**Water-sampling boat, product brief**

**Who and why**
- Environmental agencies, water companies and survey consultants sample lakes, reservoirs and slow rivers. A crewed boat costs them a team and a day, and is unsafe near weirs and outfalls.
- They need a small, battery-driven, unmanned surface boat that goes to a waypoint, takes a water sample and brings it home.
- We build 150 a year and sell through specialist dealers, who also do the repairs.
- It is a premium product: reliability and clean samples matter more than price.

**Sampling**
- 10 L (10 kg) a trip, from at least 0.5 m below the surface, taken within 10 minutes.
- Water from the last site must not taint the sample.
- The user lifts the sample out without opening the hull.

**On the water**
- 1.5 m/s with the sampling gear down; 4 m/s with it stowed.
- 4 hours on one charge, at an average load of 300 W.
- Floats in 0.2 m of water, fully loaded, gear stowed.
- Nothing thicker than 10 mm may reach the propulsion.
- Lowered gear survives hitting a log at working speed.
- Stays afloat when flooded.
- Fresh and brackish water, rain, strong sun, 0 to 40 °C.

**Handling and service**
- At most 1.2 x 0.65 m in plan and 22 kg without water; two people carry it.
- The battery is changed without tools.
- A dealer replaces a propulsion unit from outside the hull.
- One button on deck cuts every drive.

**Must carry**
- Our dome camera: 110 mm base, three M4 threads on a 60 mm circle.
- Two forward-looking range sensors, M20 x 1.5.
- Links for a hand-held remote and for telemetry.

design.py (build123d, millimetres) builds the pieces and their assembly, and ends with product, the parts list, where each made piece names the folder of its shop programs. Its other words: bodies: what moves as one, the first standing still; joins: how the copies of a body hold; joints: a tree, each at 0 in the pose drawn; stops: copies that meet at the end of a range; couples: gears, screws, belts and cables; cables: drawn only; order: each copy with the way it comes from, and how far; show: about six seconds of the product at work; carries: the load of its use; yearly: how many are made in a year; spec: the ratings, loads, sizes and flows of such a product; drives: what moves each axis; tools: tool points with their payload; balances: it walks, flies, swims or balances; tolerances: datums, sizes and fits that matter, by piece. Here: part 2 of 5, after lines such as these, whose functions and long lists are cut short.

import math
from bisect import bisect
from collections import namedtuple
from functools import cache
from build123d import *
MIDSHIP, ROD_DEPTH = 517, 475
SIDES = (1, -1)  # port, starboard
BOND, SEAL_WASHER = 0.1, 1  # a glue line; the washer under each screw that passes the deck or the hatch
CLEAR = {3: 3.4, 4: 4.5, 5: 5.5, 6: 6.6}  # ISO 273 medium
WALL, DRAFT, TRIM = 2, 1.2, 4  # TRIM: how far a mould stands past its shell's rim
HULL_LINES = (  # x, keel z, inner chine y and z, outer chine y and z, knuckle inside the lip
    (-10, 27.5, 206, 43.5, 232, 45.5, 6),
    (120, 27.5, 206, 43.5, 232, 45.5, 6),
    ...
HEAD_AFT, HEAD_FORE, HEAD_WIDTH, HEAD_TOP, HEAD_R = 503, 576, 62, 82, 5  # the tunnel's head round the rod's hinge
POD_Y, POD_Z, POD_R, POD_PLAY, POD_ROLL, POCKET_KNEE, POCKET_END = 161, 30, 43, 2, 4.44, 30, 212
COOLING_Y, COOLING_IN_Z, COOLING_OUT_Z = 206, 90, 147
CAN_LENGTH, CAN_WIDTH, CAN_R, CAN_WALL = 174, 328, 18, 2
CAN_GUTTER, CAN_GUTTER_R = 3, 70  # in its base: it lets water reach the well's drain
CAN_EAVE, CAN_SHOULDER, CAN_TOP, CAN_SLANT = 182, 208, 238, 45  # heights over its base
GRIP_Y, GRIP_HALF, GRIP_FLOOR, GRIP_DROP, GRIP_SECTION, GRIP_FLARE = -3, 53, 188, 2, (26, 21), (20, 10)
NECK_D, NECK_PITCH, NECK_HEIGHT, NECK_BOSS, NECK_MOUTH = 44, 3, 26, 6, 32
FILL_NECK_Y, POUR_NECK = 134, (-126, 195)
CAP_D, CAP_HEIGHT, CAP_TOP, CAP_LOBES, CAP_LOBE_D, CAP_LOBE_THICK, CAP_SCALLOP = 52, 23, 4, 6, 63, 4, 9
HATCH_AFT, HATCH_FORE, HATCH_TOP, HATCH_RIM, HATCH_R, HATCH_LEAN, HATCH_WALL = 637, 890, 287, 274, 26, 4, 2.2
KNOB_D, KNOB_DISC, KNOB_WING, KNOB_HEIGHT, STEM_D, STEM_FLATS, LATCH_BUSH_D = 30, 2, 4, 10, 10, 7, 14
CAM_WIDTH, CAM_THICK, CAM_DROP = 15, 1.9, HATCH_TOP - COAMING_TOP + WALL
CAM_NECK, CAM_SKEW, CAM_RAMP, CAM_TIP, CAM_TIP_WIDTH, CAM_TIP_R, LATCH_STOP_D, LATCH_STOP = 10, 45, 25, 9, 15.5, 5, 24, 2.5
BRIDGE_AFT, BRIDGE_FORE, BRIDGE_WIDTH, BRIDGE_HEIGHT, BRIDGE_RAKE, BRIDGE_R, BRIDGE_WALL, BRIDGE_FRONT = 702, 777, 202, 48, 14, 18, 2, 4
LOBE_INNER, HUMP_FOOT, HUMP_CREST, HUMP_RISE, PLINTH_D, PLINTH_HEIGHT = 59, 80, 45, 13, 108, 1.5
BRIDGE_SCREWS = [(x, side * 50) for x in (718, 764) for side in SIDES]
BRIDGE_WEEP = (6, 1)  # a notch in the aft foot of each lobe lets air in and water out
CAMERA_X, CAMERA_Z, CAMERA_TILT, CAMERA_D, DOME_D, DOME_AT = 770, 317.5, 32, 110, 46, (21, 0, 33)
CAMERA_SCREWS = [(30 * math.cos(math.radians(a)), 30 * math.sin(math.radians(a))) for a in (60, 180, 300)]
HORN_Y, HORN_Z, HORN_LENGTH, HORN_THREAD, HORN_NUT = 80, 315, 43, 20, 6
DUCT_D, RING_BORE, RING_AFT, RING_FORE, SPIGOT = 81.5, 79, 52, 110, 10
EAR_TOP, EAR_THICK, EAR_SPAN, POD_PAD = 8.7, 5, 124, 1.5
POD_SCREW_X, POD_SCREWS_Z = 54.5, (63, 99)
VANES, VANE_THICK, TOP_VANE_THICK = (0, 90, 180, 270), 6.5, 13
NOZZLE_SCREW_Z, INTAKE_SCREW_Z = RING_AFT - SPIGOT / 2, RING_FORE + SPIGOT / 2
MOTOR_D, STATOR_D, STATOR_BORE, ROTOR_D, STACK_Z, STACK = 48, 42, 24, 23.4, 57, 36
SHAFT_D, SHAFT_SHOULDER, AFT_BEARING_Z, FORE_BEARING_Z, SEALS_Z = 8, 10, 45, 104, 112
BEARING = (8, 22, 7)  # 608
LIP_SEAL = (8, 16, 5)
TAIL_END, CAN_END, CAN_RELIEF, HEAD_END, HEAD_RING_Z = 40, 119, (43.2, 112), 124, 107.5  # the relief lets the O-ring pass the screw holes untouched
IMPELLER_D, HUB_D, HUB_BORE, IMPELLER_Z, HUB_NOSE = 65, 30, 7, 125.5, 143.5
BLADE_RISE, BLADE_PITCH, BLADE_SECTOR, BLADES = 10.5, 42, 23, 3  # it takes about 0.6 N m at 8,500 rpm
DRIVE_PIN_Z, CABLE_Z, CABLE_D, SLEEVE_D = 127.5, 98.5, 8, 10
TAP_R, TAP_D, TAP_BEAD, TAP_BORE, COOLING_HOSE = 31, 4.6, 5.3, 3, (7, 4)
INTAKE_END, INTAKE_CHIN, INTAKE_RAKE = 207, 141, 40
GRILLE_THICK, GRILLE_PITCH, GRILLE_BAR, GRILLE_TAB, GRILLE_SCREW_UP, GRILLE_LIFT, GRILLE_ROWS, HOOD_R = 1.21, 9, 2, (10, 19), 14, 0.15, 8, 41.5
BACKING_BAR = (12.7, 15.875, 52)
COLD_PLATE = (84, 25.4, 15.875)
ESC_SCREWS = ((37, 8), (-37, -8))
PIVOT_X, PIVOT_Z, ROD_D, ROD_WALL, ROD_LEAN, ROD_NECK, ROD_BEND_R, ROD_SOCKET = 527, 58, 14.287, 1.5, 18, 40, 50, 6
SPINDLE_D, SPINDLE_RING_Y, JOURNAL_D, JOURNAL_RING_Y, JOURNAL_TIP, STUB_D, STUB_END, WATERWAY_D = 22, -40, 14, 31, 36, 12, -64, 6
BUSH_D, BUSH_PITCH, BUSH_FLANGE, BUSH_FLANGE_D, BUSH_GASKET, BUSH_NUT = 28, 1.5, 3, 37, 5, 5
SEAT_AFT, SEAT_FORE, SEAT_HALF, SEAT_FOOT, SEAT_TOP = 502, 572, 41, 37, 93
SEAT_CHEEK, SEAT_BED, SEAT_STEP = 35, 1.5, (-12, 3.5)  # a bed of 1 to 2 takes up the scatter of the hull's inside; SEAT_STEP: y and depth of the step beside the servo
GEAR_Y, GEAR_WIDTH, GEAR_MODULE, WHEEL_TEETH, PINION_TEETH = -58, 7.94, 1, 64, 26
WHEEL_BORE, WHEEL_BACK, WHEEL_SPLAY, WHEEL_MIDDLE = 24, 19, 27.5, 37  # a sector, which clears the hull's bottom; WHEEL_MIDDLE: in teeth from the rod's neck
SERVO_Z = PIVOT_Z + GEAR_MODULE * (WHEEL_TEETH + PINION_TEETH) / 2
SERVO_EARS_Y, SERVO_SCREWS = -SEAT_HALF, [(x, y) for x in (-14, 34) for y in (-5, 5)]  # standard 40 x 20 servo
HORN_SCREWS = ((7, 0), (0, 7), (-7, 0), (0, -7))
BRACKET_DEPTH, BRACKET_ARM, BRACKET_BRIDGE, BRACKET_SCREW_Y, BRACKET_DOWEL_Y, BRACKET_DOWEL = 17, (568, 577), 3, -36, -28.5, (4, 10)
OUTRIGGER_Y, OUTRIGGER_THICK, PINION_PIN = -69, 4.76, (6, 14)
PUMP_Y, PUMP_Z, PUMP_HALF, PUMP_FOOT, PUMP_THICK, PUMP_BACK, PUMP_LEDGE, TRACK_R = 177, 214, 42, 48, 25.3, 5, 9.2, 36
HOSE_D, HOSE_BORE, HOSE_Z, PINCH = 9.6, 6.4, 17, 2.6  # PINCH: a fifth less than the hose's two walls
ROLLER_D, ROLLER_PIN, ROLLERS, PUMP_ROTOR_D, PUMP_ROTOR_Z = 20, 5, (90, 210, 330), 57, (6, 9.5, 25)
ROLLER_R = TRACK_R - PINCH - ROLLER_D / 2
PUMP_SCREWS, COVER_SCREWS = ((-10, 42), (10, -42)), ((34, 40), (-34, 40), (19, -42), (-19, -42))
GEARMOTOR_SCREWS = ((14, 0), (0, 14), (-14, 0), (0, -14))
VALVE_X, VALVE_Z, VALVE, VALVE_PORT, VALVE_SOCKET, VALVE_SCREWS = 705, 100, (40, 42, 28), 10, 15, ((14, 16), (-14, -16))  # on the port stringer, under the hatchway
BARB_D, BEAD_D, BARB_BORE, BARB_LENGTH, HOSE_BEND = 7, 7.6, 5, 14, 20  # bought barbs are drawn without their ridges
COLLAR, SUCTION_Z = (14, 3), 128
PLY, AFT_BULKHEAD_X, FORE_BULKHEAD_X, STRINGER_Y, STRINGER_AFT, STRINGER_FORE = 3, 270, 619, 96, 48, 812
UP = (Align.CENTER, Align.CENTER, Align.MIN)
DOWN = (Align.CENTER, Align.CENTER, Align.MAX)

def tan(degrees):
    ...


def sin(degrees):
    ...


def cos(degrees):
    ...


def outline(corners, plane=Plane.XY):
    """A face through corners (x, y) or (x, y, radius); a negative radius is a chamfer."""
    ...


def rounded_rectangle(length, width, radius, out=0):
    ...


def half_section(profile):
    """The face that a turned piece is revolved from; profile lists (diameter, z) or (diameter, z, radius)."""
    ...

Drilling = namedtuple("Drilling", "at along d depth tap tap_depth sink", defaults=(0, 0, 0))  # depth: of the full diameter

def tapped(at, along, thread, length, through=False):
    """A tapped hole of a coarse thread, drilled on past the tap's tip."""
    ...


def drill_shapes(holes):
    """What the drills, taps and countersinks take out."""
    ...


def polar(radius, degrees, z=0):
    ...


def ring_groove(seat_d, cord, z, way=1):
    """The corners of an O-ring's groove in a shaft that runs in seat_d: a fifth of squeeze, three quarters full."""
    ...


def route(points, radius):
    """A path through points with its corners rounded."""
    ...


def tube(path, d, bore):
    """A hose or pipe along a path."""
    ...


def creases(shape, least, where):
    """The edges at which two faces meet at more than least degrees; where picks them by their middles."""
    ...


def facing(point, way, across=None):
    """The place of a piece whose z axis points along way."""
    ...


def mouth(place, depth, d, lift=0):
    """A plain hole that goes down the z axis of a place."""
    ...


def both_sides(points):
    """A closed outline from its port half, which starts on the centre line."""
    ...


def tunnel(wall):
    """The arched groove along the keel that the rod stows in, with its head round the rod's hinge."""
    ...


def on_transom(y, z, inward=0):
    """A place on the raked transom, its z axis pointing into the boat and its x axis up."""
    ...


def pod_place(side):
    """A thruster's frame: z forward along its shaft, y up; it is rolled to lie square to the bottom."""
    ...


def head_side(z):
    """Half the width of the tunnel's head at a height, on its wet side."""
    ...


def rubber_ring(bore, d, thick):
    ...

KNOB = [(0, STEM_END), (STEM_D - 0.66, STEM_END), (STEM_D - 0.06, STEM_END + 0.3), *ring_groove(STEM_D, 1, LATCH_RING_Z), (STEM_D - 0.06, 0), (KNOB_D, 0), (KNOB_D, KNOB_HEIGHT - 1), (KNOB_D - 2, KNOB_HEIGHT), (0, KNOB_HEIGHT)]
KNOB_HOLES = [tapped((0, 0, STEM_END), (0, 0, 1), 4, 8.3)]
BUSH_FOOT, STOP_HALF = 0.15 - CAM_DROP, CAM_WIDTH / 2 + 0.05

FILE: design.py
LATCH_BUSH = [
    (STEM_D, -0.5), (STEM_D + 0.8, -BOND), (LATCH_BUSH_D - 0.1, -BOND), (LATCH_BUSH_D - 0.1, -HATCH_WALL - BOND), (LATCH_STOP_D, -HATCH_WALL - BOND), (LATCH_STOP_D, BUSH_FOOT - LATCH_STOP), (STEM_D, BUSH_FOOT - LATCH_STOP),
]


def make_latch_knob():
    with BuildPart() as part:
        revolve(half_section(KNOB), Axis.Z)
        with Locations(*[(0, side * (KNOB_WING + KNOB_D) / 2, KNOB_DISC) for side in SIDES]):
            Box(KNOB_D + 2, KNOB_D, KNOB_HEIGHT, align=UP, mode=Mode.SUBTRACT)
        with Locations(*[(0, side * (STEM_FLATS + STEM_D) / 2, -CAM_DROP) for side in SIDES]):
            Box(STEM_D, STEM_D, CAM_THICK, align=DOWN, mode=Mode.SUBTRACT)
        add(drill_shapes(KNOB_HOLES), mode=Mode.SUBTRACT)
    return part.part


def cam_room():
    """What the cam sweeps of its bush's foot in a quarter turn."""
    return outline([(-STOP_HALF, -STOP_HALF, STOP_HALF), (LATCH_STOP_D, -STOP_HALF), (LATCH_STOP_D, LATCH_STOP_D), (-STOP_HALF, LATCH_STOP_D)])


def make_latch_bush():
    """The rim that is left on its foot stops the cam at shut and at open."""
    with BuildPart() as part:
        revolve(half_section(LATCH_BUSH), Axis.Z)
        extrude(Pos(0, 0, BUSH_FOOT) * cam_room(), LATCH_STOP, dir=(0, 0, -1), mode=Mode.SUBTRACT)
    return part.part


def cam_eye():
    with BuildSketch() as sketch:
        Circle(STEM_D / 2 + 0.1)
        Rectangle(STEM_D + 1, STEM_FLATS + 0.2, mode=Mode.INTERSECT)
    return sketch.sketch


CAM_BEND = Pos(CAM_NECK, -CAM_WIDTH / 2) * Rot(0, 0, -CAM_SKEW)  # y runs along the ramp's root, and x out over the ramp


def cam_flat():
    half, corner = CAM_WIDTH / 2, (CAM_BEND * Pos(0, CAM_TIP_WIDTH)).position
    with BuildSketch() as sketch:
        Circle(half)
        add(outline([(0, -half), (CAM_NECK, -half), (corner.X, corner.Y), (corner.X - (half - corner.Y) / tan(CAM_SKEW), half, 3), (0, half)]))
        add(cam_eye(), mode=Mode.SUBTRACT)
    return sketch.sketch


def cam_tip(length=CAM_TIP):
    return outline([(0, 0), (length, 0, CAM_TIP_R), (length, CAM_TIP_WIDTH, CAM_TIP_R), (0, CAM_TIP_WIDTH)])


@cache
def make_latch_cam():
    """The ramp on its leading side passes under the deck's rim with the gasket free, and draws the hatch down on to the flat."""
    bend = Axis((0, 0, -CAM_THICK), (0, 1, 0))
    with BuildPart() as ramp:
        revolve(outline([(0, 0), (CAM_TIP_WIDTH, 0), (CAM_TIP_WIDTH, CAM_THICK), (0, CAM_THICK)], Plane.YZ), bend, CAM_RAMP)
        extrude(cam_tip().rotate(bend, CAM_RAMP), CAM_THICK, dir=(sin(CAM_RAMP), 0, cos(CAM_RAMP)))
    with BuildPart() as part:
        extrude(cam_flat(), CAM_THICK, dir=(0, 0, 1))
        with Locations(CAM_BEND):
            add(ramp.part)
    return part.part


CAMERA_PLACE = Pos(CAMERA_X, 0, CAMERA_Z) * Rot(0, CAMERA_TILT, 0)


def bridge_body(wall):
    """Two arched lobes for the sensors, and between them the sloping seat of the camera, which runs up into a hump."""
    half, foot, top = BRIDGE_WIDTH / 2 - wall, HATCH_TOP - wall, HATCH_TOP + BRIDGE_HEIGHT - wall
    front, inner, radius = Plane.YZ.offset(BRIDGE_FORE - (BRIDGE_FRONT if wall else 0)), LOBE_INNER + wall, BRIDGE_R - wall
    with BuildPart() as part:
        extrude(outline(both_sides([(0, foot), (HUMP_FOOT, foot), (HUMP_FOOT, top), (HUMP_CREST, top + HUMP_RISE), (0, top + HUMP_RISE)]), front), 90, dir=(-1, 0, 0))
        split(bisect_by=Plane(CAMERA_PLACE).offset(-2 - wall), keep=Keep.BOTTOM)
        for side in SIDES:
            extrude(outline([(side * inner, foot), (side * half, foot), (side * half, top, radius), (side * inner, top, radius)], front), 90, dir=(-1, 0, 0))
        with Locations(CAMERA_PLACE * Pos(0, 0, -wall)):
            Cylinder(CAMERA_D / 2 - 1 - wall, 75, align=DOWN)
        split(bisect_by=Plane.XY.offset(foot))
        split(bisect_by=Plane((BRIDGE_AFT, 0, HATCH_TOP), z_dir=(cos(BRIDGE_RAKE), 0, -sin(BRIDGE_RAKE))).offset(wall))
    return part.part


def make_bridge():
    with BuildPart() as posts:
        with Locations(*[(x, y, HATCH_TOP) for x, y in BRIDGE_SCREWS]):
            Cylinder(5.5, BRIDGE_HEIGHT + 20, align=UP)
    with BuildPart() as room:
        add(bridge_body(BRIDGE_WALL))
        add(posts.part, mode=Mode.SUBTRACT)
    with BuildPart() as part:
        add(bridge_body(0))
        with Locations((CAMERA_X, 0, HATCH_TOP)):
            Cylinder(PLINTH_D / 2, PLINTH_HEIGHT, align=UP)
        add(room.part, mode=Mode.SUBTRACT)
        with Locations(*[(x, y, HATCH_TOP) for x, y in BRIDGE_SCREWS]):
            Cylinder(2.5, 8, align=UP, mode=Mode.SUBTRACT)
        add(drill_shapes([mouth(CAMERA_PLACE * Pos(x, y), BRIDGE_WALL + 0.5, CLEAR[4]) for x, y in CAMERA_SCREWS] + [mouth(CAMERA_PLACE, BRIDGE_WALL + 0.5, 16)]), mode=Mode.SUBTRACT)
        with Locations(*[horn_place(side) for side in SIDES]):
            Cylinder(HORN_THREAD / 2 + 0.25, BRIDGE_FRONT + 0.5, align=DOWN, mode=Mode.SUBTRACT)
        with Locations(*[(BRIDGE_AFT, side * HORN_Y, HATCH_TOP) for side in SIDES]):
            Box(4 * BRIDGE_WALL, *BRIDGE_WEEP, align=UP, mode=Mode.SUBTRACT)
    return part.part


def horn_place(side):
    return facing((BRIDGE_FORE, side * HORN_Y, HORN_Z), (1, 0, 0), (0, 1, 0))


HORN_THROAT = 9
HORN = [(HORN_THREAD, 0), (32, 0), (42, HORN_LENGTH), (38, HORN_LENGTH), (HORN_THREAD + 3, HORN_THROAT), (HORN_THREAD, HORN_THROAT)]


def make_horn():
    with BuildPart() as part:
        revolve(half_section(HORN), Axis.Z)
    return part.part


# ---------------------------------------------------------------- canister

FILL_NECK = Pos(0, FILL_NECK_Y, CAN_SHOULDER)
POUR_NECK_PLACE = Pos(0, *POUR_NECK) * Rot(CAN_SLANT, 0, 0)
NECKS = (FILL_NECK, POUR_NECK_PLACE)
CANISTER_HOLES = [mouth(neck, CAN_WALL + 2, NECK_MOUTH, NECK_BOSS) for neck in NECKS]


def grip_section(y, wall):
    """The canister's grip at y from its middle; it flares into the humps at both ends."""
    width, height = (size + flare * (y / (GRIP_HALF + 8)) ** 4 for size, flare in zip(GRIP_SECTION, GRIP_FLARE))
    return Pos(0, GRIP_Y + y, CAN_TOP - GRIP_DROP - height / 2) * Rot(90, 0, 0) * rounded_rectangle(width, height, 8, -wall)


@cache
def canister_body(wall):
    """The closed canister as it leaves its mould; with wall, the room inside it."""
    half, ridge_y = CAN_WIDTH / 2, GRIP_Y + GRIP_HALF + 24
    rise, (pour_y, pour_z) = CAN_TOP - CAN_SHOULDER, POUR_NECK
    front_view = [(-half, 0), (half, 0), (half, CAN_SHOULDER), (ridge_y + rise * 0.8, CAN_SHOULDER), (ridge_y, CAN_TOP), (pour_y + CAN_TOP - pour_z, CAN_TOP), (-half, pour_z - half - pour_y)]
    with BuildPart() as part:
        extrude(Face(outline(front_view, Plane.YZ).face().outer_wire().offset_2d(-wall, Kind.INTERSECTION)) if wall else outline(front_view, Plane.YZ), CAN_LENGTH / 2 - wall, both=True)
        for side in SIDES:
            split(bisect_by=Plane((side * CAN_LENGTH / 2, 0, CAN_EAVE), z_dir=(side, 0, 1)).offset(-wall), keep=Keep.BOTTOM)
        fillet([e for e in part.edges().filter_by(Axis.X) if abs(e.center().Y - ridge_y - rise * 0.8) < 4], 14 + wall)
        fillet(creases(part.part, 5, lambda p: True), CAN_R - wall)
        valley = Pos(0, GRIP_Y, GRIP_FLOOR + 40) * Rot(0, 90, 0) * rounded_rectangle(80, 2 * GRIP_HALF, 18, wall)
        extrude(valley, CAN_LENGTH, both=True, mode=Mode.SUBTRACT)
        with Locations((0, 0, CAN_GUTTER - CAN_GUTTER_R)):
            Cylinder(CAN_GUTTER_R + wall, 2 * CAN_LENGTH, rotation=(0, 90, 0), mode=Mode.SUBTRACT)
        fillet(creases(part.part, 5, lambda p: True), 6 - wall)
        loft([grip_section((GRIP_HALF + 8) * k / 4, wall) for k in range(-4, 5)])
        for neck in NECKS:
            with Locations(neck * Pos(0, 0, -8)):
                Cylinder(NECK_D / 2 - wall, NECK_BOSS + 8 - wall, align=UP)
        fillet(creases(part.part, 5, lambda p: all(Plane(neck).to_local_coords(p).Z < NECK_BOSS - wall - 0.5 or (p - neck.position).length > NECK_D for neck in NECKS)), 0.8 + wall)
    return part.part


def make_canister():
    with BuildPart() as part:
        add(canister_body(0))
        add(canister_body(CAN_WALL), mode=Mode.SUBTRACT)
        add(drill_shapes(CANISTER_HOLES), mode=Mode.SUBTRACT)
    return part.part


CAP_SEAL = (29, 42, 1.5)  # it springs in behind the cap's thread
NECK_TOP = NECK_HEIGHT - 0.8 * CAP_SEAL[2]
CANISTER_NECK = [(NECK_MOUTH - 4, NECK_BOSS - 2.4), (NECK_MOUTH - 0.1, NECK_BOSS - 2.4, -0.5), (NECK_MOUTH - 0.1, NECK_BOSS), (NECK_D, NECK_BOSS), (NECK_D, NECK_TOP, -1.5), (NECK_MOUTH - 4, NECK_TOP)]


@cache
def make_canister_neck():
    """It is spin-welded to a boss of the canister."""
    with BuildPart() as part:
        revolve(half_section(CANISTER_NECK), Axis.Z)
    return part.part


@cache
def make_cap_seal():
    with BuildPart() as part:
        with BuildSketch():
            Circle(CAP_SEAL[1] / 2)
            Circle(CAP_SEAL[0] / 2, mode=Mode.SUBTRACT)
        extrude(amount=CAP_SEAL[2])
    return part.part


CAP_RELIEF = 5  # z = 0 is the seat of the cap's seal
CAP = [(0, 0), (NECK_D + 1, 0), (NECK_D + 1, -CAP_RELIEF), (NECK_D, -CAP_RELIEF), (NECK_D, CAP_TOP - CAP_HEIGHT), (CAP_D, CAP_TOP - CAP_HEIGHT), (CAP_D, CAP_TOP - CAP_LOBE_THICK), (CAP_LOBE_D - 0.4, CAP_TOP - CAP_LOBE_THICK), (CAP_LOBE_D - 0.4, CAP_TOP), (0, CAP_TOP)]
FILL_CAP_HOLES = [Drilling((0, 0, CAP_TOP), (0, 0, -1), 12.2, CAP_TOP + 1)]
FILL_CAP_HOLES += [Drilling(polar(12, angle, CAP_TOP), (0, 0, -1), 3, CAP_TOP + 1) for angle in (45, 135, 225, 315)]  # they vent it, and pass the pump's whole flow at 0.02 bar


def make_cap():
    with BuildPart() as part:
        revolve(half_section(CAP), Axis.Z)
        with PolarLocations(CAP_D / 2 + CAP_SCALLOP + 0.5, CAP_LOBES, 30):
            Cylinder(CAP_SCALLOP, CAP_TOP + 1, align=UP, mode=Mode.SUBTRACT)
    return part.part


def make_fill_cap():
    with BuildPart() as part:
        add(make_cap())
        add(drill_shapes(FILL_CAP_HOLES), mode=Mode.SUBTRACT)
    return part.part


# ---------------------------------------------------------------- thrusters and their cooling loops

SLIP = 0.06  # what a shaft or spigot is smaller than its bore


def radial(radius, z, angles=VANES):
    """Places round a pod, their z axes pointing outward."""
    return [facing(polar(radius, angle, z), polar(1, angle)) for angle in angles]


def radial_taps(radius, z, length, angles=VANES, through=False):
    return [tapped(polar(radius, angle, z), polar(-1, angle), 3, length, through) for angle in angles]


def radial_sinks(z):
    return [Drilling(polar(POD_R, angle, z), polar(-1, angle), CLEAR[3], 4, sink=7.2) for angle in VANES]


def sleeve_hole(radius, depth):
    return Drilling((0, radius, CABLE_Z), (0, -1, 0), SLEEVE_D + 0.1, depth)


def ring_section(tips):
    """The extruded section of a pod's middle ring: a tube with two ears, and four vanes that end on the diameter tips."""
    with BuildSketch() as sketch:
        Circle(POD_R)
        with Locations((0, EAR_TOP - EAR_THICK / 2)):
            RectangleRounded(EAR_SPAN, EAR_THICK, 1)
        Circle(RING_BORE / 2, mode=Mode.SUBTRACT)
        Rectangle(DUCT_D, VANE_THICK)
        Rectangle(VANE_THICK, DUCT_D)
        with Locations((0, DUCT_D / 4)):
            Rectangle(TOP_VANE_THICK, DUCT_D / 2)
        Circle(tips / 2, mode=Mode.SUBTRACT)
        fillet([v for v in sketch.vertices() if RING_BORE / 2 - 1 < Vector(v).length < POD_R + 1 and abs(v.Y) + abs(v.X) - max(abs(v.Y), abs(v.X)) > 1], 2)
    return sketch.sketch


RING_HOLES = [
    *radial_taps(DUCT_D / 2, NOZZLE_SCREW_Z, 7),
    *[mouth(place, 18, CLEAR[3]) for place in radial(DUCT_D / 2, INTAKE_SCREW_Z)],
    *[Drilling((side * POD_SCREW_X, EAR_TOP, z), (0, -1, 0), CLEAR[5], EAR_THICK + 1) for side in SIDES for z in POD_SCREWS_Z],
    sleeve_hole(POD_R, 20),
]


@cache
def make_pod_ring():
    with BuildPart() as part:
        extrude(Pos(0, 0, RING_AFT - SPIGOT) * ring_section(MOTOR_D), RING_FORE - RING_AFT + 2 * SPIGOT)
        with BuildSketch(Plane.XY.offset(RING_AFT - SPIGOT), Plane.XY.offset(RING_FORE)):
            Circle(EAR_SPAN)
            Circle((DUCT_D - SLIP) / 2, mode=Mode.SUBTRACT)
        extrude(amount=SPIGOT, mode=Mode.SUBTRACT)
        add(drill_shapes(RING_HOLES), mode=Mode.SUBTRACT)
    return part.part


AFT_BEARING_END, SLIDING_SEAT = AFT_BEARING_Z + BEARING[2], BEARING[1] + 0.02  # G7: both bearings are pressed on the shaft, and slide into their seats
WAVE_WASHER, WASHER_Z = (15.8, 21.5, 0.25), AFT_BEARING_Z - 1  # the fore bearing takes the thrust; the aft one slides on this spring
RELIEF_D, RELIEF_Z = CAN_RELIEF
LEAD_IN, TAIL_SPIGOT = 1.6, (42, TAIL_END - 3)  # LEAD_IN: the length of a cone of 20 degrees that a seal rides up
TAIL_CONE = [(0, 0), (14, 0, 3), (MOTOR_D - SLIP, 28, 35), (MOTOR_D - SLIP, TAIL_END), (TAIL_SPIGOT[0], TAIL_END, -0.5), (TAIL_SPIGOT[0], 33), (20, 14), (20, 13), (0, 13)]
MOTOR_CAN = [
    (0, TAIL_SPIGOT[1]), (TAIL_SPIGOT[0] - 0.1, TAIL_SPIGOT[1], -0.3), (TAIL_SPIGOT[0] - 0.1, TAIL_END), (MOTOR_D - SLIP, TAIL_END, -0.3), (MOTOR_D - SLIP, CAN_END, -0.3), (RELIEF_D, CAN_END, -0.5), (RELIEF_D, RELIEF_Z),
    (STATOR_D + 0.04, RELIEF_Z - LEAD_IN), (STATOR_D + 0.04, STACK_Z), (STATOR_D - 2, STACK_Z), (STATOR_D - 2, AFT_BEARING_END), (SLIDING_SEAT, AFT_BEARING_END, -0.5), (SLIDING_SEAT, WASHER_Z), (16, WASHER_Z), (16, TAIL_END), (0, TAIL_END),
]
MOTOR_CAN_HOLES = [*[mouth(place, 4, CLEAR[3]) for place in radial(MOTOR_D / 2, INTAKE_SCREW_Z)], sleeve_hole(MOTOR_D / 2, 5)]


@cache
def make_motor_can():
    with BuildPart() as part:
        revolve(half_section(MOTOR_CAN), Axis.Z)
        add(drill_shapes(MOTOR_CAN_HOLES), mode=Mode.SUBTRACT)
    return part.part


@cache
def make_tail_cone():
    with BuildPart() as part:
        revolve(half_section(TAIL_CONE), Axis.Z)
    return part.part


SEALS_END = SEALS_Z + 2 * LIP_SEAL[2]
SEAL_HEAD = [
    (SLIDING_SEAT, FORE_BEARING_Z, -0.5), (STATOR_D - SLIP, FORE_BEARING_Z, -0.5), *ring_groove(STATOR_D, 2, HEAD_RING_Z), (STATOR_D - SLIP, RELIEF_Z - 0.5), (RELIEF_D - SLIP, RELIEF_Z - 0.5 + LEAD_IN), (RELIEF_D - SLIP, CAN_END),
    (MOTOR_D - SLIP, CAN_END), (MOTOR_D - SLIP, CAN_END + 1), (HUB_D + 1, HEAD_END), (SHAFT_D + 1, HEAD_END), (SHAFT_D + 1, SEALS_END), (LIP_SEAL[1], SEALS_END), (LIP_SEAL[1], FORE_BEARING_Z + BEARING[2], -0.5), (SLIDING_SEAT, FORE_BEARING_Z + BEARING[2]),
]
SEAL_HEAD_HOLES = radial_taps(RELIEF_D / 2, INTAKE_SCREW_Z, 9.6)


@cache
def make_seal_head():
    with BuildPart() as part:
        revolve(half_section(SEAL_HEAD), Axis.Z)
        add(drill_shapes(SEAL_HEAD_HOLES), mode=Mode.SUBTRACT)
    return part.part


SHAFT_THREAD, SHAFT_END, HUB_SEAT, LAND_END = 6, HUB_NOSE + 8, HUB_BORE - 0.02, HEAD_END - 1  # the seals' lips pass thread, seat and pin hole untouched
JOURNAL, SEAL_LAND, ROTOR_SEAT, JOURNAL_END = SHAFT_D + 0.005, SHAFT_D - 0.02, SHAFT_SHOULDER - 0.04, FORE_BEARING_Z + BEARING[2]  # k5 and f6, both ground
SHAFT = [
    (0, AFT_BEARING_Z), (JOURNAL, AFT_BEARING_Z, -0.4), (JOURNAL, AFT_BEARING_END), (ROTOR_SEAT, AFT_BEARING_END, -0.3), (ROTOR_SEAT, FORE_BEARING_Z, -0.3), (JOURNAL, FORE_BEARING_Z),
    (JOURNAL, JOURNAL_END), (SEAL_LAND, JOURNAL_END + 0.5), (SEAL_LAND, LAND_END), (HUB_SEAT, LAND_END + LEAD_IN), (HUB_SEAT, HUB_NOSE - 2.5),
    (4.6, HUB_NOSE - 2.5), (4.6, HUB_NOSE - 0.5), (SHAFT_THREAD, HUB_NOSE - 0.5), (SHAFT_THREAD, SHAFT_END, -0.7), (0, SHAFT_END),
]
DRIVE_PIN = (3, 14)
SHAFT_HOLES = [Drilling((HUB_BORE / 2, 0, DRIVE_PIN_Z), (-1, 0, 0), DRIVE_PIN[0] - 0.02, HUB_BORE + 1)]


@cache
def make_thruster_shaft():
    with BuildPart() as part:
        revolve(half_section(SHAFT), Axis.Z)
        add(drill_shapes(SHAFT_HOLES), mode=Mode.SUBTRACT)
    return part.part


BLADE_Z, BLADE_EDGE = IMPELLER_Z + 0.5, 1.3
IMPELLER_HOLES = [Drilling((0, 0, HUB_NOSE), (0, 0, -1), HUB_BORE + 0.02, HUB_NOSE - IMPELLER_Z + 1)]


def sector(inner, outer, start, end):
    """A ring's sector in the plane where the blades start."""
    with BuildSketch(Plane.XY.offset(BLADE_Z)) as sketch:
        with BuildLine():
            arcs = [CenterArc((0, 0), radius, start, end - start) for radius in (inner, outer)]
            Line(arcs[0] @ 0, arcs[1] @ 0)
            Line(arcs[0] @ 1, arcs[1] @ 1)
        make_face()
    return sketch.sketch.face()


def screwed(face):
    """A face screwed up through the height of the blades."""
    return Solid.extrude_linear_with_rotation(face, (0, 0, BLADE_Z), (0, 0, BLADE_RISE), 360 * BLADE_RISE / BLADE_PITCH)


@cache
def impeller_casting():
    blunt, last = 360 * BLADE_EDGE / BLADE_PITCH, 2 + BLADE_SECTOR + 360 * BLADE_RISE / BLADE_PITCH
    plan = Solid.extrude(Pos(0, 0, -1) * sector(HUB_D / 2 - 2, IMPELLER_D, 2 + blunt, last - blunt), (0, 0, BLADE_RISE + 2))
    blade = screwed(sector(HUB_D / 2 - 1, IMPELLER_D / 2 + 1, 2, 2 + BLADE_SECTOR)) & plan
    with BuildPart() as part:
        revolve(half_section([(0, IMPELLER_Z), (HUB_D, IMPELLER_Z), (HUB_D, BLADE_Z + BLADE_RISE + 3, 3), (12, HUB_NOSE), (0, HUB_NOSE)]), Axis.Z)
        with PolarLocations(0, BLADES):
            add(blade)
        Cylinder(IMPELLER_D / 2, 2 * HUB_NOSE, align=UP, mode=Mode.INTERSECT)
        with Locations((0, 0, DRIVE_PIN_Z + DRIVE_PIN[0] / 2)):
            Box(DRIVE_PIN[1] + 2, DRIVE_PIN[0] + 0.2, HUB_D, align=DOWN, mode=Mode.SUBTRACT)
    return part.part


@cache
def make_port_impeller():
    with BuildPart() as part:
        add(impeller_casting())
        add(drill_shapes(IMPELLER_HOLES), mode=Mode.SUBTRACT)
    return part.part


def make_starboard_impeller():
    with BuildPart() as part:
        add(mirror(make_port_impeller(), Plane.XZ, mode=Mode.PRIVATE))
    return part.part


WEAR_RING_AFT, WEAR_RING_FORE = RING_FORE + SPIGOT, INTAKE_CHIN + 3
WEAR_RING = [(RING_BORE - 1, WEAR_RING_AFT + 0.2), (DUCT_D - 0.1, WEAR_RING_AFT + 0.2), (DUCT_D - 0.1, WEAR_RING_FORE, -0.5), (IMPELLER_D + 1, WEAR_RING_FORE, 3), (IMPELLER_D + 1, BLADE_Z - 1, 4)]

@cache
def make_wear_ring():
    """It is shut in between the middle ring and the intake's shoulder."""
    with BuildPart() as part:
        revolve(half_section(WEAR_RING), Axis.Z)
    return part.part


INTAKE = [(DUCT_D, RING_FORE, -0.5), (2 * POD_R, RING_FORE, -0.3), (2 * POD_R, INTAKE_END, -0.3), (DUCT_D - 1, INTAKE_END), (DUCT_D - 1, WEAR_RING_FORE), (DUCT_D, WEAR_RING_FORE)]
INTAKE_FACE = facing((0, 0, INTAKE_CHIN + POD_R / tan(INTAKE_RAKE)), (0, -cos(INTAKE_RAKE), sin(INTAKE_RAKE)), (1, 0, 0))
GRILLE_SCREW_Z = INTAKE_FACE.position.Z - GRILLE_SCREW_UP / sin(INTAKE_RAKE)
INTAKE_HOLES = [*radial_sinks(INTAKE_SCREW_Z), *radial_taps(POD_R, GRILLE_SCREW_Z, 4, (0, 180), through=True)]


@cache
def make_intake():
    with BuildPart() as part:
        revolve(half_section(INTAKE), Axis.Z)
        split(bisect_by=Plane(INTAKE_FACE), keep=Keep.BOTTOM)
        add(drill_shapes(INTAKE_HOLES), mode=Mode.SUBTRACT)
    return part.part


GRILLE_TAB_Y, GRILLE_HALF = -GRILLE_SCREW_UP / tan(INTAKE_RAKE), POD_R - GRILLE_THICK
HOOD_BEND = 90 - INTAKE_RAKE  # the hood shuts the intake's square end inside the hull's pocket
GRILLE_TOP = (INTAKE_END - INTAKE_FACE.position.Z) / cos(INTAKE_RAKE) + (GRILLE_LIFT - GRILLE_THICK) * tan(HOOD_BEND / 2)
HOOD_FOOT = (GRILLE_TOP + GRILLE_THICK * tan(HOOD_BEND / 2)) * sin(INTAKE_RAKE) + GRILLE_THICK * tan(HOOD_BEND / 2) - GRILLE_LIFT * cos(INTAKE_RAKE)  # over the pod's axis
HOOD_HALF = math.sqrt(HOOD_R**2 - HOOD_FOOT**2)


def hood_face():
    """The hood in the flat, its straight edge on the x axis."""
    with BuildSketch() as sketch:
        with Locations((0, -HOOD_FOOT)):
            Circle(HOOD_R)
        split(bisect_by=Plane.ZX)
    return sketch.sketch


def grille_face():
    """The flat part of the grille: the intake's slanted mouth with a grid of openings."""
    bore, opening = DUCT_D / 2 - 0.5, GRILLE_PITCH - GRILLE_BAR
    with BuildSketch() as sketch:
        Ellipse(POD_R, POD_R / sin(INTAKE_RAKE))
        with Locations((0, GRILLE_TOP - DUCT_D)):
            RectangleRounded(2 * GRILLE_HALF - 1, 2 * DUCT_D, 1, mode=Mode.INTERSECT)
        for row in range(GRILLE_ROWS):
            y = GRILLE_TOP - 5 - opening - row * GRILLE_PITCH
            reach = min(math.sqrt(bore**2 - (y * sin(INTAKE_RAKE)) ** 2), GRILLE_HALF - 4)
            for x in range(GRILLE_BAR // 2, int(reach) - 2, GRILLE_PITCH):
                width = min(opening, int(reach) - x)
                with Locations(*[(side * (x + width / 2), y + opening / 2) for side in SIDES]):
                    Rectangle(width, opening, mode=Mode.SUBTRACT)
    return sketch.sketch


@cache
def make_grille():
    inner, outer, foot, t = POD_R, POD_R + GRILLE_THICK, -GRILLE_TAB[1], GRILLE_THICK
    with BuildPart() as part:
        extrude(grille_face(), t)
        for side in SIDES:
            tab = [(side * (GRILLE_HALF - 2), 0), (side * inner, 0, t), (side * inner, foot), (side * outer, foot), (side * outer, t, 2 * t), (side * (GRILLE_HALF - 2), t)]
            extrude(outline(tab, Plane.XZ.offset(-GRILLE_TAB_Y)), GRILLE_TAB[0] / 2, both=True)
        bend = Axis((0, GRILLE_TOP, -t), (-1, 0, 0))
        revolve(outline([(-HOOD_HALF, 0), (HOOD_HALF, 0), (HOOD_HALF, t), (-HOOD_HALF, t)], Plane.XZ.offset(-GRILLE_TOP)), bend, HOOD_BEND)
        extrude((Pos(0, GRILLE_TOP) * hood_face()).rotate(bend, HOOD_BEND), t, dir=(0, sin(HOOD_BEND), cos(HOOD_BEND)))
        with Locations(Pos(0, GRILLE_TAB_Y, -GRILLE_SCREW_UP - GRILLE_LIFT) * Rot(0, 90, 0)):
            Cylinder(CLEAR[3] / 2, 3 * POD_R, mode=Mode.SUBTRACT)
    return part.part


NOZZLE = [(DUCT_D, 21.5, 53), (50, 0), (56, 0), (2 * POD_R, 22, 55), (2 * POD_R, RING_AFT, -0.3), (DUCT_D, RING_AFT, -0.5)]
NOZZLE_HOLES = radial_sinks(NOZZLE_SCREW_Z)
TAP_START, TAP_END, TAP_HOLE = -12, 14, TAP_D + 0.1
TAP_PIPE = [(TAP_BORE, TAP_START), (TAP_BEAD, TAP_START, -0.6), (TAP_BEAD, TAP_START + 3), (TAP_D, TAP_START + 3), (TAP_D, TAP_END), (TAP_BORE, TAP_END)]  # the hose's clip sits behind the bead


@cache
def make_nozzle():
    with BuildPart() as part:
        revolve(half_section(NOZZLE), Axis.Z)
        add(drill_shapes(NOZZLE_HOLES), mode=Mode.SUBTRACT)
        with Locations((0, TAP_R, 0)):
            Cylinder(TAP_HOLE / 2, TAP_END, align=UP, mode=Mode.SUBTRACT)
    return part.part


@cache
def make_tap_pipe():
    """It faces the jet inside the nozzle, and feeds the cold plate."""
    with BuildPart() as part:
        revolve(half_section(TAP_PIPE), Axis.Z)
    return part.part


SLEEVE = [(CABLE_D + 0.1, STATOR_D / 2), (SLEEVE_D, STATOR_D / 2, -0.3), (SLEEVE_D, POD_R + 0.1), (SLEEVE_D + 2, POD_R + 0.1), (SLEEVE_D + 2, POD_R + 3), (CABLE_D + 0.1, POD_R + 3)]


@cache
def make_cable_sleeve():
    """The motor's cable is potted in it."""
    with BuildPart() as part:
        revolve(half_section(SLEEVE), Axis.Z)
    return part.part


POD_FLOOR = (HULL_LINES[0][1] + POD_Y * tan(POD_ROLL) - POD_Z) * cos(POD_ROLL)  # the hull's bottom over a pod's axis
CHINE_STEP = 0.1  # how far the chine's flat stands over that bottom
FOOT_SCREWS = [(0, side * (POD_SCREWS_Z[1] - POD_SCREWS_Z[0]) / 2) for side in SIDES]
BACKING_HOLES = [tapped((x, y, 0), (0, 0, 1), 5, 10) for x, y in FOOT_SCREWS]


def pod_feet(height):
    """The middles of a pod's two ears, z up."""
    return [Pos(side * POD_SCREW_X, height, sum(POD_SCREWS_Z) / 2) * Rot(-90, 0, 0) for side in SIDES]


@cache
def make_pod_pad():
    with BuildPart() as part:
        with BuildSketch():
            RectangleRounded(13, RING_FORE - RING_AFT, 2)
            with Locations(*FOOT_SCREWS):
                Circle(CLEAR[5] / 2, mode=Mode.SUBTRACT)
        extrude(amount=POD_PAD)
    return part.part


@cache
def make_backing_bar():
    """Its holes are blind, so the hull stays tight."""
    with BuildPart() as part:
        Box(BACKING_BAR[0], BACKING_BAR[2], BACKING_BAR[1], align=UP)
        add(drill_shapes(BACKING_HOLES), mode=Mode.SUBTRACT)
    return part.part


COOLING_SPAN, CHANNEL_Z = (COOLING_OUT_Z - COOLING_IN_Z) / cos(DRAFT), 9
COLD_PLATE_HOLES = [
    Drilling((COLD_PLATE[0] / 2, 0, CHANNEL_Z), (-1, 0, 0), 6.8, round((COLD_PLATE[0] + COOLING_SPAN) / 2) + 4, 8, 10),
    *[tapped((side * COOLING_SPAN / 2, 0, 0), (0, 0, 1), 8, 10) for side in SIDES],
    *[tapped((x, y, COLD_PLATE[2]), (0, 0, -1), 3, 7) for x, y in ESC_SCREWS],
]


@cache
def make_cold_plate():
    with BuildPart() as part:
        Box(*COLD_PLATE, align=UP)
        add(drill_shapes(COLD_PLATE_HOLES), mode=Mode.SUBTRACT)
    return part.part


def cooling_ends(side):
    """Where a cooling hose starts on its tap pipe, and ends on the transom's barb."""
    return (pod_place(side) * Pos(0, TAP_R, -1)).position, on_transom(side * COOLING_Y, COOLING_IN_Z, -4).position


def cooling_place(side):
    start, end = cooling_ends(side)
    return facing(start, (-1, 0, 0), (0, end.Y - start.Y, end.Z - start.Z))


@cache
def make_cooling_hose():
    end = Plane(cooling_place(1)).to_local_coords(cooling_ends(1)[1])
    with BuildPart() as part:
        add(tube(route([(0, 0, 0), (0, 0, 35), (end.X, 0, 35), (end.X, 0, end.Z)], 22), *COOLING_HOSE))
    return part.part


# ---------------------------------------------------------------- sampling rod and its drive

PIVOT = Pos(PIVOT_X, 0, PIVOT_Z)
NECK = Vector(sin(ROD_LEAN), 0, -cos(ROD_LEAN))  # the way that the rod leaves its spindle
STRAINER_HEAD = 4
ROD_LEG = PIVOT_Z + ROD_DEPTH - STRAINER_HEAD - ROD_NECK * cos(ROD_LEAN) - ROD_BEND_R * sin(ROD_LEAN)


def on_pivot(y, side=1):
    """A place on the rod's hinge; z points to that side, and x along the rod's neck."""
    return PIVOT * facing((0, y, 0), (0, side, 0), NECK)


@cache
def rod_path():
    with BuildLine() as line:
        neck = Line(NECK * -ROD_SOCKET, NECK * ROD_NECK)
        bend = TangentArc(neck @ 1, neck @ 1 + Vector(1 - cos(ROD_LEAN), 0, -sin(ROD_LEAN)) * ROD_BEND_R, tangent=NECK)
        Line(bend @ 1, bend @ 1 - Vector(0, 0, ROD_LEG))
    return line.wire()


ROD_SCREW_X, PIN_HOLE = -1.5, 4.1  # the cross screw keys the rod, just past the waterway
ROD_SCREW_PLACE = on_pivot(0) * facing((ROD_SCREW_X, 0, 0), (0, 1, 0))
ROD_HOLES = [Drilling((0, ROD_D / 2, 0), (0, -1, 0), WATERWAY_D, 4), mouth(PIVOT.inverse() * ROD_SCREW_PLACE, ROD_D + 1, PIN_HOLE, ROD_D / 2)]


def make_rod():
    with BuildPart() as part:
        add(tube(rod_path(), ROD_D, ROD_D - 2 * ROD_WALL))
        add(drill_shapes(ROD_HOLES), mode=Mode.SUBTRACT)
    return part.part


STRAINER_FIT = ROD_D - 2 * ROD_WALL - 0.1
STRAINER = [(0, 0), (ROD_D, 0, -0.5), (ROD_D, STRAINER_HEAD), (STRAINER_FIT, STRAINER_HEAD), (STRAINER_FIT, 14, -0.3), (8.5, 14), (8.5, 1.5), (0, 1.5)]
STRAINER_HOLES = [Drilling(spot, (0, 0, 1), 2, 2) for spot in (Vector(), *(polar(3, 60 * k) for k in range(6)))]


def make_strainer():
    with BuildPart() as part:
        revolve(half_section(STRAINER), Axis.Z)
        add(drill_shapes(STRAINER_HOLES), mode=Mode.SUBTRACT)
    return part.part


BUSH_SEAT = head_side(PIVOT_Z) - 0.82 * BUSH_GASKET  # the gasket is thick enough for the draft of the wall that it lies on
BUSH_FACE, BUSH_END = BUSH_SEAT - BUSH_FLANGE, SEAT_HALF + BUSH_NUT + 0.5
SPINDLE_SHOULDER, HUB_Y, HUB_FLANGE = BUSH_FACE - 0.2, -BUSH_END - 0.2, 3
HUB_SCREW_Y = (HUB_Y + GEAR_Y + HUB_FLANGE) / 2
SPINDLE = [
    (0, STUB_END), (STUB_D - 0.03, STUB_END, -0.5), (STUB_D - 0.03, HUB_Y), (SPINDLE_D - SLIP, HUB_Y, -0.5), *ring_groove(SPINDLE_D, 2, SPINDLE_RING_Y), (SPINDLE_D - SLIP, SPINDLE_SHOULDER, -0.5),
    (JOURNAL_D - SLIP, SPINDLE_SHOULDER), *ring_groove(JOURNAL_D, 1.5, JOURNAL_RING_Y), (JOURNAL_D - SLIP, JOURNAL_TIP, -0.5), (WATERWAY_D, JOURNAL_TIP), (WATERWAY_D, 0), (0, 0),
]
SOCKET_D = 14.4
SPINDLE_HOLES = [
    tapped((0, -STUB_D / 2, HUB_SCREW_Y), (0, 1, 0), 4, STUB_D, through=True),
    Drilling((ROD_SCREW_X, SPINDLE_D / 2, 0), (0, -1, 0), PIN_HOLE, 6, sink=9.4),
    tapped((ROD_SCREW_X, -SPINDLE_D / 2, 0), (0, 1, 0), 4, (SPINDLE_D - SOCKET_D) / 2, through=True),
]


def make_spindle():
    """The rod stands in its socket in soft sealant, and is changed from outside. Without rod and hub, the spindle pulls out to starboard with both O-rings."""
    with BuildPart() as part:
        revolve(half_section(SPINDLE), Axis.Z)
        with Locations(facing((-ROD_SOCKET, 0, 0), (1, 0, 0))):
            Cylinder(SOCKET_D / 2, SPINDLE_D, align=UP, mode=Mode.SUBTRACT)
        add(drill_shapes(SPINDLE_HOLES), mode=Mode.SUBTRACT)
    return part.part


# Each bush is a through-hull fitting: it goes in from the wet side, and its nut draws flange, gasket, hull and seat together.
SWELL, BUSH_THREAD, BOSS_END = 0.05, SEAT_HALF - 3, ROD_D / 2 + 0.3  # acetal swells a little in water; the gear bush's boss ends beside the rod
BUSH_SHANK = [(BUSH_FLANGE_D, BUSH_FACE, -0.3), (BUSH_FLANGE_D, BUSH_SEAT), (BUSH_D - SLIP, BUSH_SEAT), (BUSH_D - SLIP, BUSH_END, -1)]
GEAR_BUSH = [(SPINDLE_D + SWELL, BOSS_END, -0.3), (BUSH_D, BOSS_END, -0.3), (BUSH_D, BUSH_FACE), *BUSH_SHANK, (SPINDLE_D + SWELL, BUSH_END, -0.8)]
SWIVEL_BARB, SWIVEL_FLOOR = BUSH_END + 3, JOURNAL_TIP + 1
BEADED_SPIGOT = [(d, SWIVEL_BARB + z) for d, z in ((BEAD_D, 0), (BEAD_D, 3), (BARB_D, 3), (BARB_D, 11), (BEAD_D, 11))]  # the hose's clip sits behind the bead
SWIVEL_BUSH = [
    (JOURNAL_D + SWELL, BUSH_FACE, -0.8), *BUSH_SHANK, (12, BUSH_END), (12, SWIVEL_BARB), *BEADED_SPIGOT, (BEAD_D, SWIVEL_BARB + BARB_LENGTH, -0.7),
    (BARB_BORE - 0.5, SWIVEL_BARB + BARB_LENGTH), (BARB_BORE - 0.5, SWIVEL_FLOOR), (JOURNAL_D + SWELL, SWIVEL_FLOOR),
]


def bush_place(side):
    return PIVOT * facing((0, 0, 0), (0, side, 0), (1, 0, 0))


def make_gear_bush():
    with BuildPart() as part:
        revolve(half_section(GEAR_BUSH), Axis.Z)
    return part.part


def make_swivel_bush():
    with BuildPart() as part:
        revolve(half_section(SWIVEL_BUSH), Axis.Z)
    return part.part


@cache
def make_bush_gasket():
    return rubber_ring(BUSH_D, BUSH_FLANGE_D, BUSH_GASKET)


SERVO_PLACE = facing((PIVOT_X, SERVO_EARS_Y, SERVO_Z), (0, -1, 0), (1, 0, 0))
OUTRIGGER_PLACE = facing((PIVOT_X, OUTRIGGER_Y, SERVO_Z), (0, -1, 0), (1, 0, 0))
SEAT_ROOF, POST_TOP, SERVO_BAY = HEAD_TOP + WALL + SEAT_BED, SERVO_Z + 10, (PIVOT_X - 10.5, PIVOT_X + 30.5)
BRACKET_SCREWS, BRACKET_DOWELS = ([(x, y) for x in (SEAT_AFT + 5, SEAT_FORE - 5)] for y in (BRACKET_SCREW_Y, BRACKET_DOWEL_Y))
OUTRIGGER_SCREWS = [(sum(BRACKET_ARM) / 2 - PIVOT_X, side * 5) for side in SIDES]
SEAT_BORE = [Drilling((PIVOT_X, SEAT_HALF, PIVOT_Z), (0, -1, 0), BUSH_D, 2 * SEAT_HALF + 1)]
SEAT_HOLES = [
    *[Drilling((x, y, SEAT_TOP), (0, 0, -1), 5, 6.2) for x, y in BRACKET_SCREWS],  # for heat-set inserts
    *[Drilling((x, y, SEAT_TOP), (0, 0, -1), BRACKET_DOWEL[0] + 0.1, BRACKET_DOWEL[1] / 2 + 0.3) for x, y in BRACKET_DOWELS],
]


def make_rod_seat():
    """A saddle that is bedded over the tunnel's head, clear of it all round. The bushes locate it while the bed is wet."""
    middle, length = (SEAT_AFT + SEAT_FORE) / 2, SEAT_FORE - SEAT_AFT
    with BuildPart() as part:
        with Locations((middle, 0, SEAT_FOOT)):
            Box(length, 2 * SEAT_HALF, SEAT_TOP - SEAT_FOOT, align=UP)
            Box(length, 2 * SEAT_CHEEK, SEAT_ROOF - SEAT_FOOT, align=UP, mode=Mode.SUBTRACT)
        with Locations((middle, SEAT_STEP[0], SEAT_TOP)):
            Box(length, 2 * SEAT_HALF, SEAT_STEP[1], align=(Align.CENTER, Align.MIN, Align.MAX), mode=Mode.SUBTRACT)
        add(drill_shapes(SEAT_BORE + SEAT_HOLES), mode=Mode.SUBTRACT)
    return part.part


def make_seat_bed():
    """The adhesive between the seat and the flats of the tunnel's head."""
    aft, fore = HEAD_AFT + HEAD_R + 1, HEAD_FORE - HEAD_R
    with BuildPart() as part:
        with Locations(((aft + fore) / 2, 0, SEAT_FOOT)):
            Box(fore - aft, 2 * SEAT_CHEEK, SEAT_ROOF - SEAT_FOOT, align=UP)
        add(tunnel(WALL), mode=Mode.SUBTRACT)
        add(drill_shapes([SEAT_BORE[0]._replace(d=BUSH_D + 1)]), mode=Mode.SUBTRACT)
    return part.part


BAY_TOP, BRIDGE_LAP = POST_TOP + 0.3, 4.5
BRACKET_TOP = BAY_TOP + BRACKET_BRIDGE
BRACKET_HOLES = [
    *[Drilling((x, y, SEAT_TOP), (0, 0, 1), CLEAR[4], POST_TOP - SEAT_TOP + 1) for x, y in BRACKET_SCREWS],
    *[tapped((PIVOT_X + x, SERVO_EARS_Y, SERVO_Z + z), (0, 1, 0), 3, 8.5) for x, z in SERVO_SCREWS],
    *[tapped((PIVOT_X + x, OUTRIGGER_Y, SERVO_Z + z), (0, 1, 0), 4, 9) for x, z in OUTRIGGER_SCREWS],
]
BRACKET_DOWEL_HOLES = [Drilling((x, y, SEAT_TOP), (0, 0, 1), BRACKET_DOWEL[0] - 0.02, BRACKET_DOWEL[1] / 2 + 0.5) for x, y in BRACKET_DOWELS]


def bracket_plan():
    (arm, fore), back = BRACKET_ARM, SERVO_EARS_Y + BRACKET_DEPTH
    return outline([(SEAT_AFT, SERVO_EARS_Y), (arm, SERVO_EARS_Y, 3.3), (arm, OUTRIGGER_Y), (fore, OUTRIGGER_Y), (fore, back), (SEAT_AFT, back)])


def make_servo_bracket():
    """With battery and tray out, two upright screws free it, and it lifts out with servo and pinion. Its dowels set the mesh again."""
    aft, fore = SERVO_BAY
    with BuildPart() as part:
        extrude(Pos(0, 0, SEAT_TOP) * bracket_plan(), POST_TOP - SEAT_TOP, dir=(0, 0, 1))
        with Locations((aft - BRIDGE_LAP, SERVO_EARS_Y, POST_TOP)):
            Box(fore - aft + 2 * BRIDGE_LAP, BRACKET_DEPTH, BRACKET_TOP - POST_TOP, align=Align.MIN)
        with Locations((aft, SERVO_EARS_Y, SEAT_TOP)):
            Box(fore - aft, BRACKET_DEPTH, BAY_TOP - SEAT_TOP, align=Align.MIN, mode=Mode.SUBTRACT)
        add(drill_shapes(BRACKET_HOLES + BRACKET_DOWEL_HOLES), mode=Mode.SUBTRACT)
    return part.part


OUTRIGGER_HOLES = [Drilling((x, y, OUTRIGGER_THICK), (0, 0, -1), CLEAR[4], OUTRIGGER_THICK + 1) for x, y in OUTRIGGER_SCREWS]
PIN_SEAT = [Drilling((0, 0, OUTRIGGER_THICK), (0, 0, -1), PINION_PIN[0] - 0.02, OUTRIGGER_THICK + 1)]


def outrigger_face():
    end, half = BRACKET_ARM[1] - PIVOT_X + 1, POST_TOP - SERVO_Z
    return outline([(-7, -7, 6), (end, -half, 2), (end, half, 2), (-7, 7, 6)])


def make_outrigger():
    """The pinion runs on its pin, right under the teeth, so the servo's output carries torque alone."""
    with BuildPart() as part:
        extrude(outrigger_face(), OUTRIGGER_THICK, dir=(0, 0, 1))
        add(drill_shapes(OUTRIGGER_HOLES + PIN_SEAT), mode=Mode.SUBTRACT)
    return part.part


BACKLASH = 0.1


def spur_outline(teeth):
    """Involute teeth of 20 degrees, the first one on the x axis."""
    pitch = GEAR_MODULE * teeth / 2
    base, root, tip = pitch * cos(20), pitch - 1.25 * GEAR_MODULE, pitch + GEAR_MODULE

    def half_angle(radius):
        pressure = math.acos(min(base / radius, 1))
        return math.degrees((math.pi * GEAR_MODULE / 2 - BACKLASH) / (2 * pitch) + tan(20) - math.radians(20) - math.tan(pressure) + pressure)

    foot = root + 0.3 * GEAR_MODULE
    flank = [(root, half_angle(foot) + math.degrees(0.25 * GEAR_MODULE / root)), *((radius, half_angle(radius)) for radius in (foot, pitch, tip))]
    edges = []
    for k in range(teeth):
        rising, falling, following = ([polar(radius, 360 * tooth / teeth + side * angle) for radius, angle in flank] for tooth, side in ((k, -1), (k, 1), (k + 1, -1)))
        edges += [Edge.make_three_point_arc(*side[1:]) for side in (rising, falling)]
        edges += [Edge.make_line(*ends) for ends in (rising[:2], (rising[-1], falling[-1]), falling[:2], (falling[0], following[0]))]
    return Face(Wire(edges))


WHEEL_TIP, PINION_TIP = (GEAR_MODULE * (teeth + 2) for teeth in (WHEEL_TEETH, PINION_TEETH))
SERVO_PILOT, PILOT_DEPTH, PINION_BORE = 8, 2.3, PINION_PIN[0] + 0.05
PINION = [(SERVO_PILOT, 0, -0.4), (PINION_TIP, 0), (PINION_TIP, GEAR_WIDTH), (PINION_BORE, GEAR_WIDTH), (PINION_BORE, PILOT_DEPTH), (SERVO_PILOT, PILOT_DEPTH)]
PINION_HOLES = [Drilling((x, y, GEAR_WIDTH), (0, 0, -1), CLEAR[3], GEAR_WIDTH + 1) for x, y in HORN_SCREWS]
WHEEL_HOLES = [Drilling((0, 0, GEAR_WIDTH), (0, 0, -1), WHEEL_BORE, GEAR_WIDTH + 1)]
PINION_PLACE = facing((PIVOT_X, GEAR_Y, SERVO_Z), (0, -1, 0), (0, 0, -1)) * Rot(0, 0, ((180 - ROD_LEAN) * WHEEL_TEETH / 360 % 1 - 0.5) * 360 / PINION_TEETH)


def wheel_blank():
    """The wheel before its teeth and its bore are cut."""
    apex = -WHEEL_BACK / sin(WHEEL_SPLAY)
    with BuildSketch() as sketch:
        add(outline([(apex, 0, WHEEL_BACK), *((WHEEL_TIP, side * (WHEEL_TIP - apex) * tan(WHEEL_SPLAY)) for side in (-1, 1))]))
        Circle(WHEEL_TIP / 2, mode=Mode.INTERSECT)
    return sketch.sketch


def make_wheel():
    """The slip hub grips its faces, and lets the rod swing aside at 6 N m. Stowing the rod against the tunnel's crown sets it right again."""
    with BuildPart() as part:
        extrude(wheel_blank(), GEAR_WIDTH, dir=(0, 0, 1))
        extrude(spur_outline(WHEEL_TEETH), GEAR_WIDTH, dir=(0, 0, 1), mode=Mode.INTERSECT)
        add(drill_shapes(WHEEL_HOLES), mode=Mode.SUBTRACT)
    return part.part


def make_pinion():
    with BuildPart() as part:
        revolve(half_section(PINION), Axis.Z)
        extrude(spur_outline(PINION_TEETH), GEAR_WIDTH, dir=(0, 0, 1), mode=Mode.INTERSECT)
        add(drill_shapes(PINION_HOLES), mode=Mode.SUBTRACT)
    return part.part


# ---------------------------------------------------------------- peristaltic pump and hoses

def on_bulkhead(y, z):
    """A place on the front of the fore bulkhead; z points forward and y up."""
    return facing((FORE_BULKHEAD_X + PLY, y, z), (1, 0, 0), (0, 1, 0))


PUMP_PLACE, VALVE_PLACE = on_bulkhead(PUMP_Y, PUMP_Z), facing((VALVE_X, STRINGER_Y - PLY / 2, VALVE_Z), (0, -1, 0), (1, 0, 0))
LEG_X, MOTOR_PILOT, COVER_THICK, GUIDE_THICK, ROTOR_ROOM = TRACK_R - HOSE_D / 2, (22, 2), 3, 4, PUMP_ROTOR_D + 2
LEG_FLOOR, LEG_WIDTH = HOSE_Z - HOSE_D / 2, HOSE_D - 0.4  # the slots squeeze the hose on the barbs of its connectors
PUMP_HOLES = [
    *[tapped((x, y, PUMP_THICK), (0, 0, -1), 4, 10.5) for x, y in COVER_SCREWS],
    *[Drilling((x, y, PUMP_THICK), (0, 0, -1), CLEAR[4], PUMP_THICK + 1, sink=9.4) for x, y in PUMP_SCREWS],
    *[Drilling((x, y, PUMP_BACK), (0, 0, -1), CLEAR[3], PUMP_BACK + 1, sink=6.8) for x, y in GEARMOTOR_SCREWS],
    Drilling((0, 0, PUMP_BACK), (0, 0, -1), 10, PUMP_BACK + 1),
]
SET_SCREW_Z = 16
KEY_HOLE = [Drilling((0, -PUMP_FOOT, SET_SCREW_Z), (0, 1, 0), CLEAR[4], PUMP_FOOT - TRACK_R + 1)]  # it reaches the rotor's set screw, and drains a split hose


def pump_outline():
    return rounded_rectangle(2 * PUMP_HALF, 2 * PUMP_FOOT, 4)


def make_pump_housing():
    """Its ledge and the guide keep the hose under the rollers."""
    with BuildPart() as part:
        extrude(pump_outline(), PUMP_THICK)
        for radius, floor in ((TRACK_R, PUMP_LEDGE), (ROTOR_ROOM / 2, PUMP_BACK)):
            with Locations((0, 0, floor)):
                Cylinder(radius, PUMP_THICK, align=UP, mode=Mode.SUBTRACT)
        with Locations(*[(side * LEG_X, -PUMP_FOOT / 2 - 1, LEG_FLOOR) for side in SIDES]):
            Box(LEG_WIDTH, PUMP_FOOT + 2, PUMP_THICK, align=UP, mode=Mode.SUBTRACT)
        Cylinder(MOTOR_PILOT[0] / 2 + 0.05, MOTOR_PILOT[1] + 0.2, align=UP, mode=Mode.SUBTRACT)
        add(drill_shapes(PUMP_HOLES + KEY_HOLE), mode=Mode.SUBTRACT)
    return part.part


def cover_face():
    with BuildSketch() as sketch:
        add(pump_outline())
        with Locations(*COVER_SCREWS):
            Circle(CLEAR[4] / 2, mode=Mode.SUBTRACT)
    return sketch.sketch


def make_hose_guide():
    with BuildPart() as part:
        extrude(cover_face(), GUIDE_THICK)
        Hole(ROTOR_ROOM / 2)
    return part.part


def make_pump_cover():
    with BuildPart() as part:
        extrude(cover_face(), COVER_THICK)
    return part.part


ROTOR_FOOT, ROTOR_FACE, ROTOR_TOP = PUMP_ROTOR_Z
PUMP_SHAFT_D, PUMP_HUB_D, ROTOR_PLATE = 8, 20, 3.04
PUMP_ROTOR = [(PUMP_SHAFT_D + 0.03, ROTOR_FOOT, -0.4), (PUMP_ROTOR_D, ROTOR_FOOT, -0.3), (PUMP_ROTOR_D, ROTOR_FACE, -0.3), (PUMP_HUB_D, ROTOR_FACE), (PUMP_HUB_D, ROTOR_TOP, -0.3), (PUMP_SHAFT_D + 0.03, ROTOR_TOP)]
ROLLER = [(ROLLER_PIN + 0.1, ROTOR_FACE + 0.2), (ROLLER_D, ROTOR_FACE + 0.2, -0.5), (ROLLER_D, ROTOR_TOP - 0.2, -0.5), (ROLLER_PIN + 0.1, ROTOR_TOP - 0.2)]
PUMP_ROTOR_HOLES = [*[Drilling(polar(ROLLER_R, angle, ROTOR_FACE), (0, 0, -1), ROLLER_PIN - 0.02, 5) for angle in ROLLERS], tapped((0, -PUMP_HUB_D / 2, SET_SCREW_Z), (0, 1, 0), 4, 6.5, through=True)]
ROTOR_LID_HOLES = [Drilling(polar(ROLLER_R, angle, ROTOR_PLATE), (0, 0, -1), ROLLER_PIN - 0.02, 4) for angle in ROLLERS]


def make_pump_rotor():
    with BuildPart() as part:
        revolve(half_section(PUMP_ROTOR), Axis.Z)
        add(drill_shapes(PUMP_ROTOR_HOLES), mode=Mode.SUBTRACT)
    return part.part


def make_rotor_lid():
    with BuildPart() as part:
        Cylinder(PUMP_ROTOR_D / 2, ROTOR_PLATE, align=UP)
        add(drill_shapes(ROTOR_LID_HOLES), mode=Mode.SUBTRACT)
    return part.part


@cache
def make_roller():
    with BuildPart() as part:
        revolve(half_section(ROLLER), Axis.Z)
    return part.part


# Each barb's place: its root, with z along it
CONNECTORS = [PUMP_PLACE * facing((side * LEG_X, -PUMP_FOOT, HOSE_Z), (0, 1, 0)) for side in (-1, 1)]
PUMP_INLET, PUMP_OUTLET = (place * Pos(0, 0, -COLLAR[1]) * Rot(180, 0, 0) for place in CONNECTORS)
VALVE_DUMP = VALVE_PLACE * facing((-VALVE[0] / 2, 0, HOSE_Z), (-1, 0, 0))
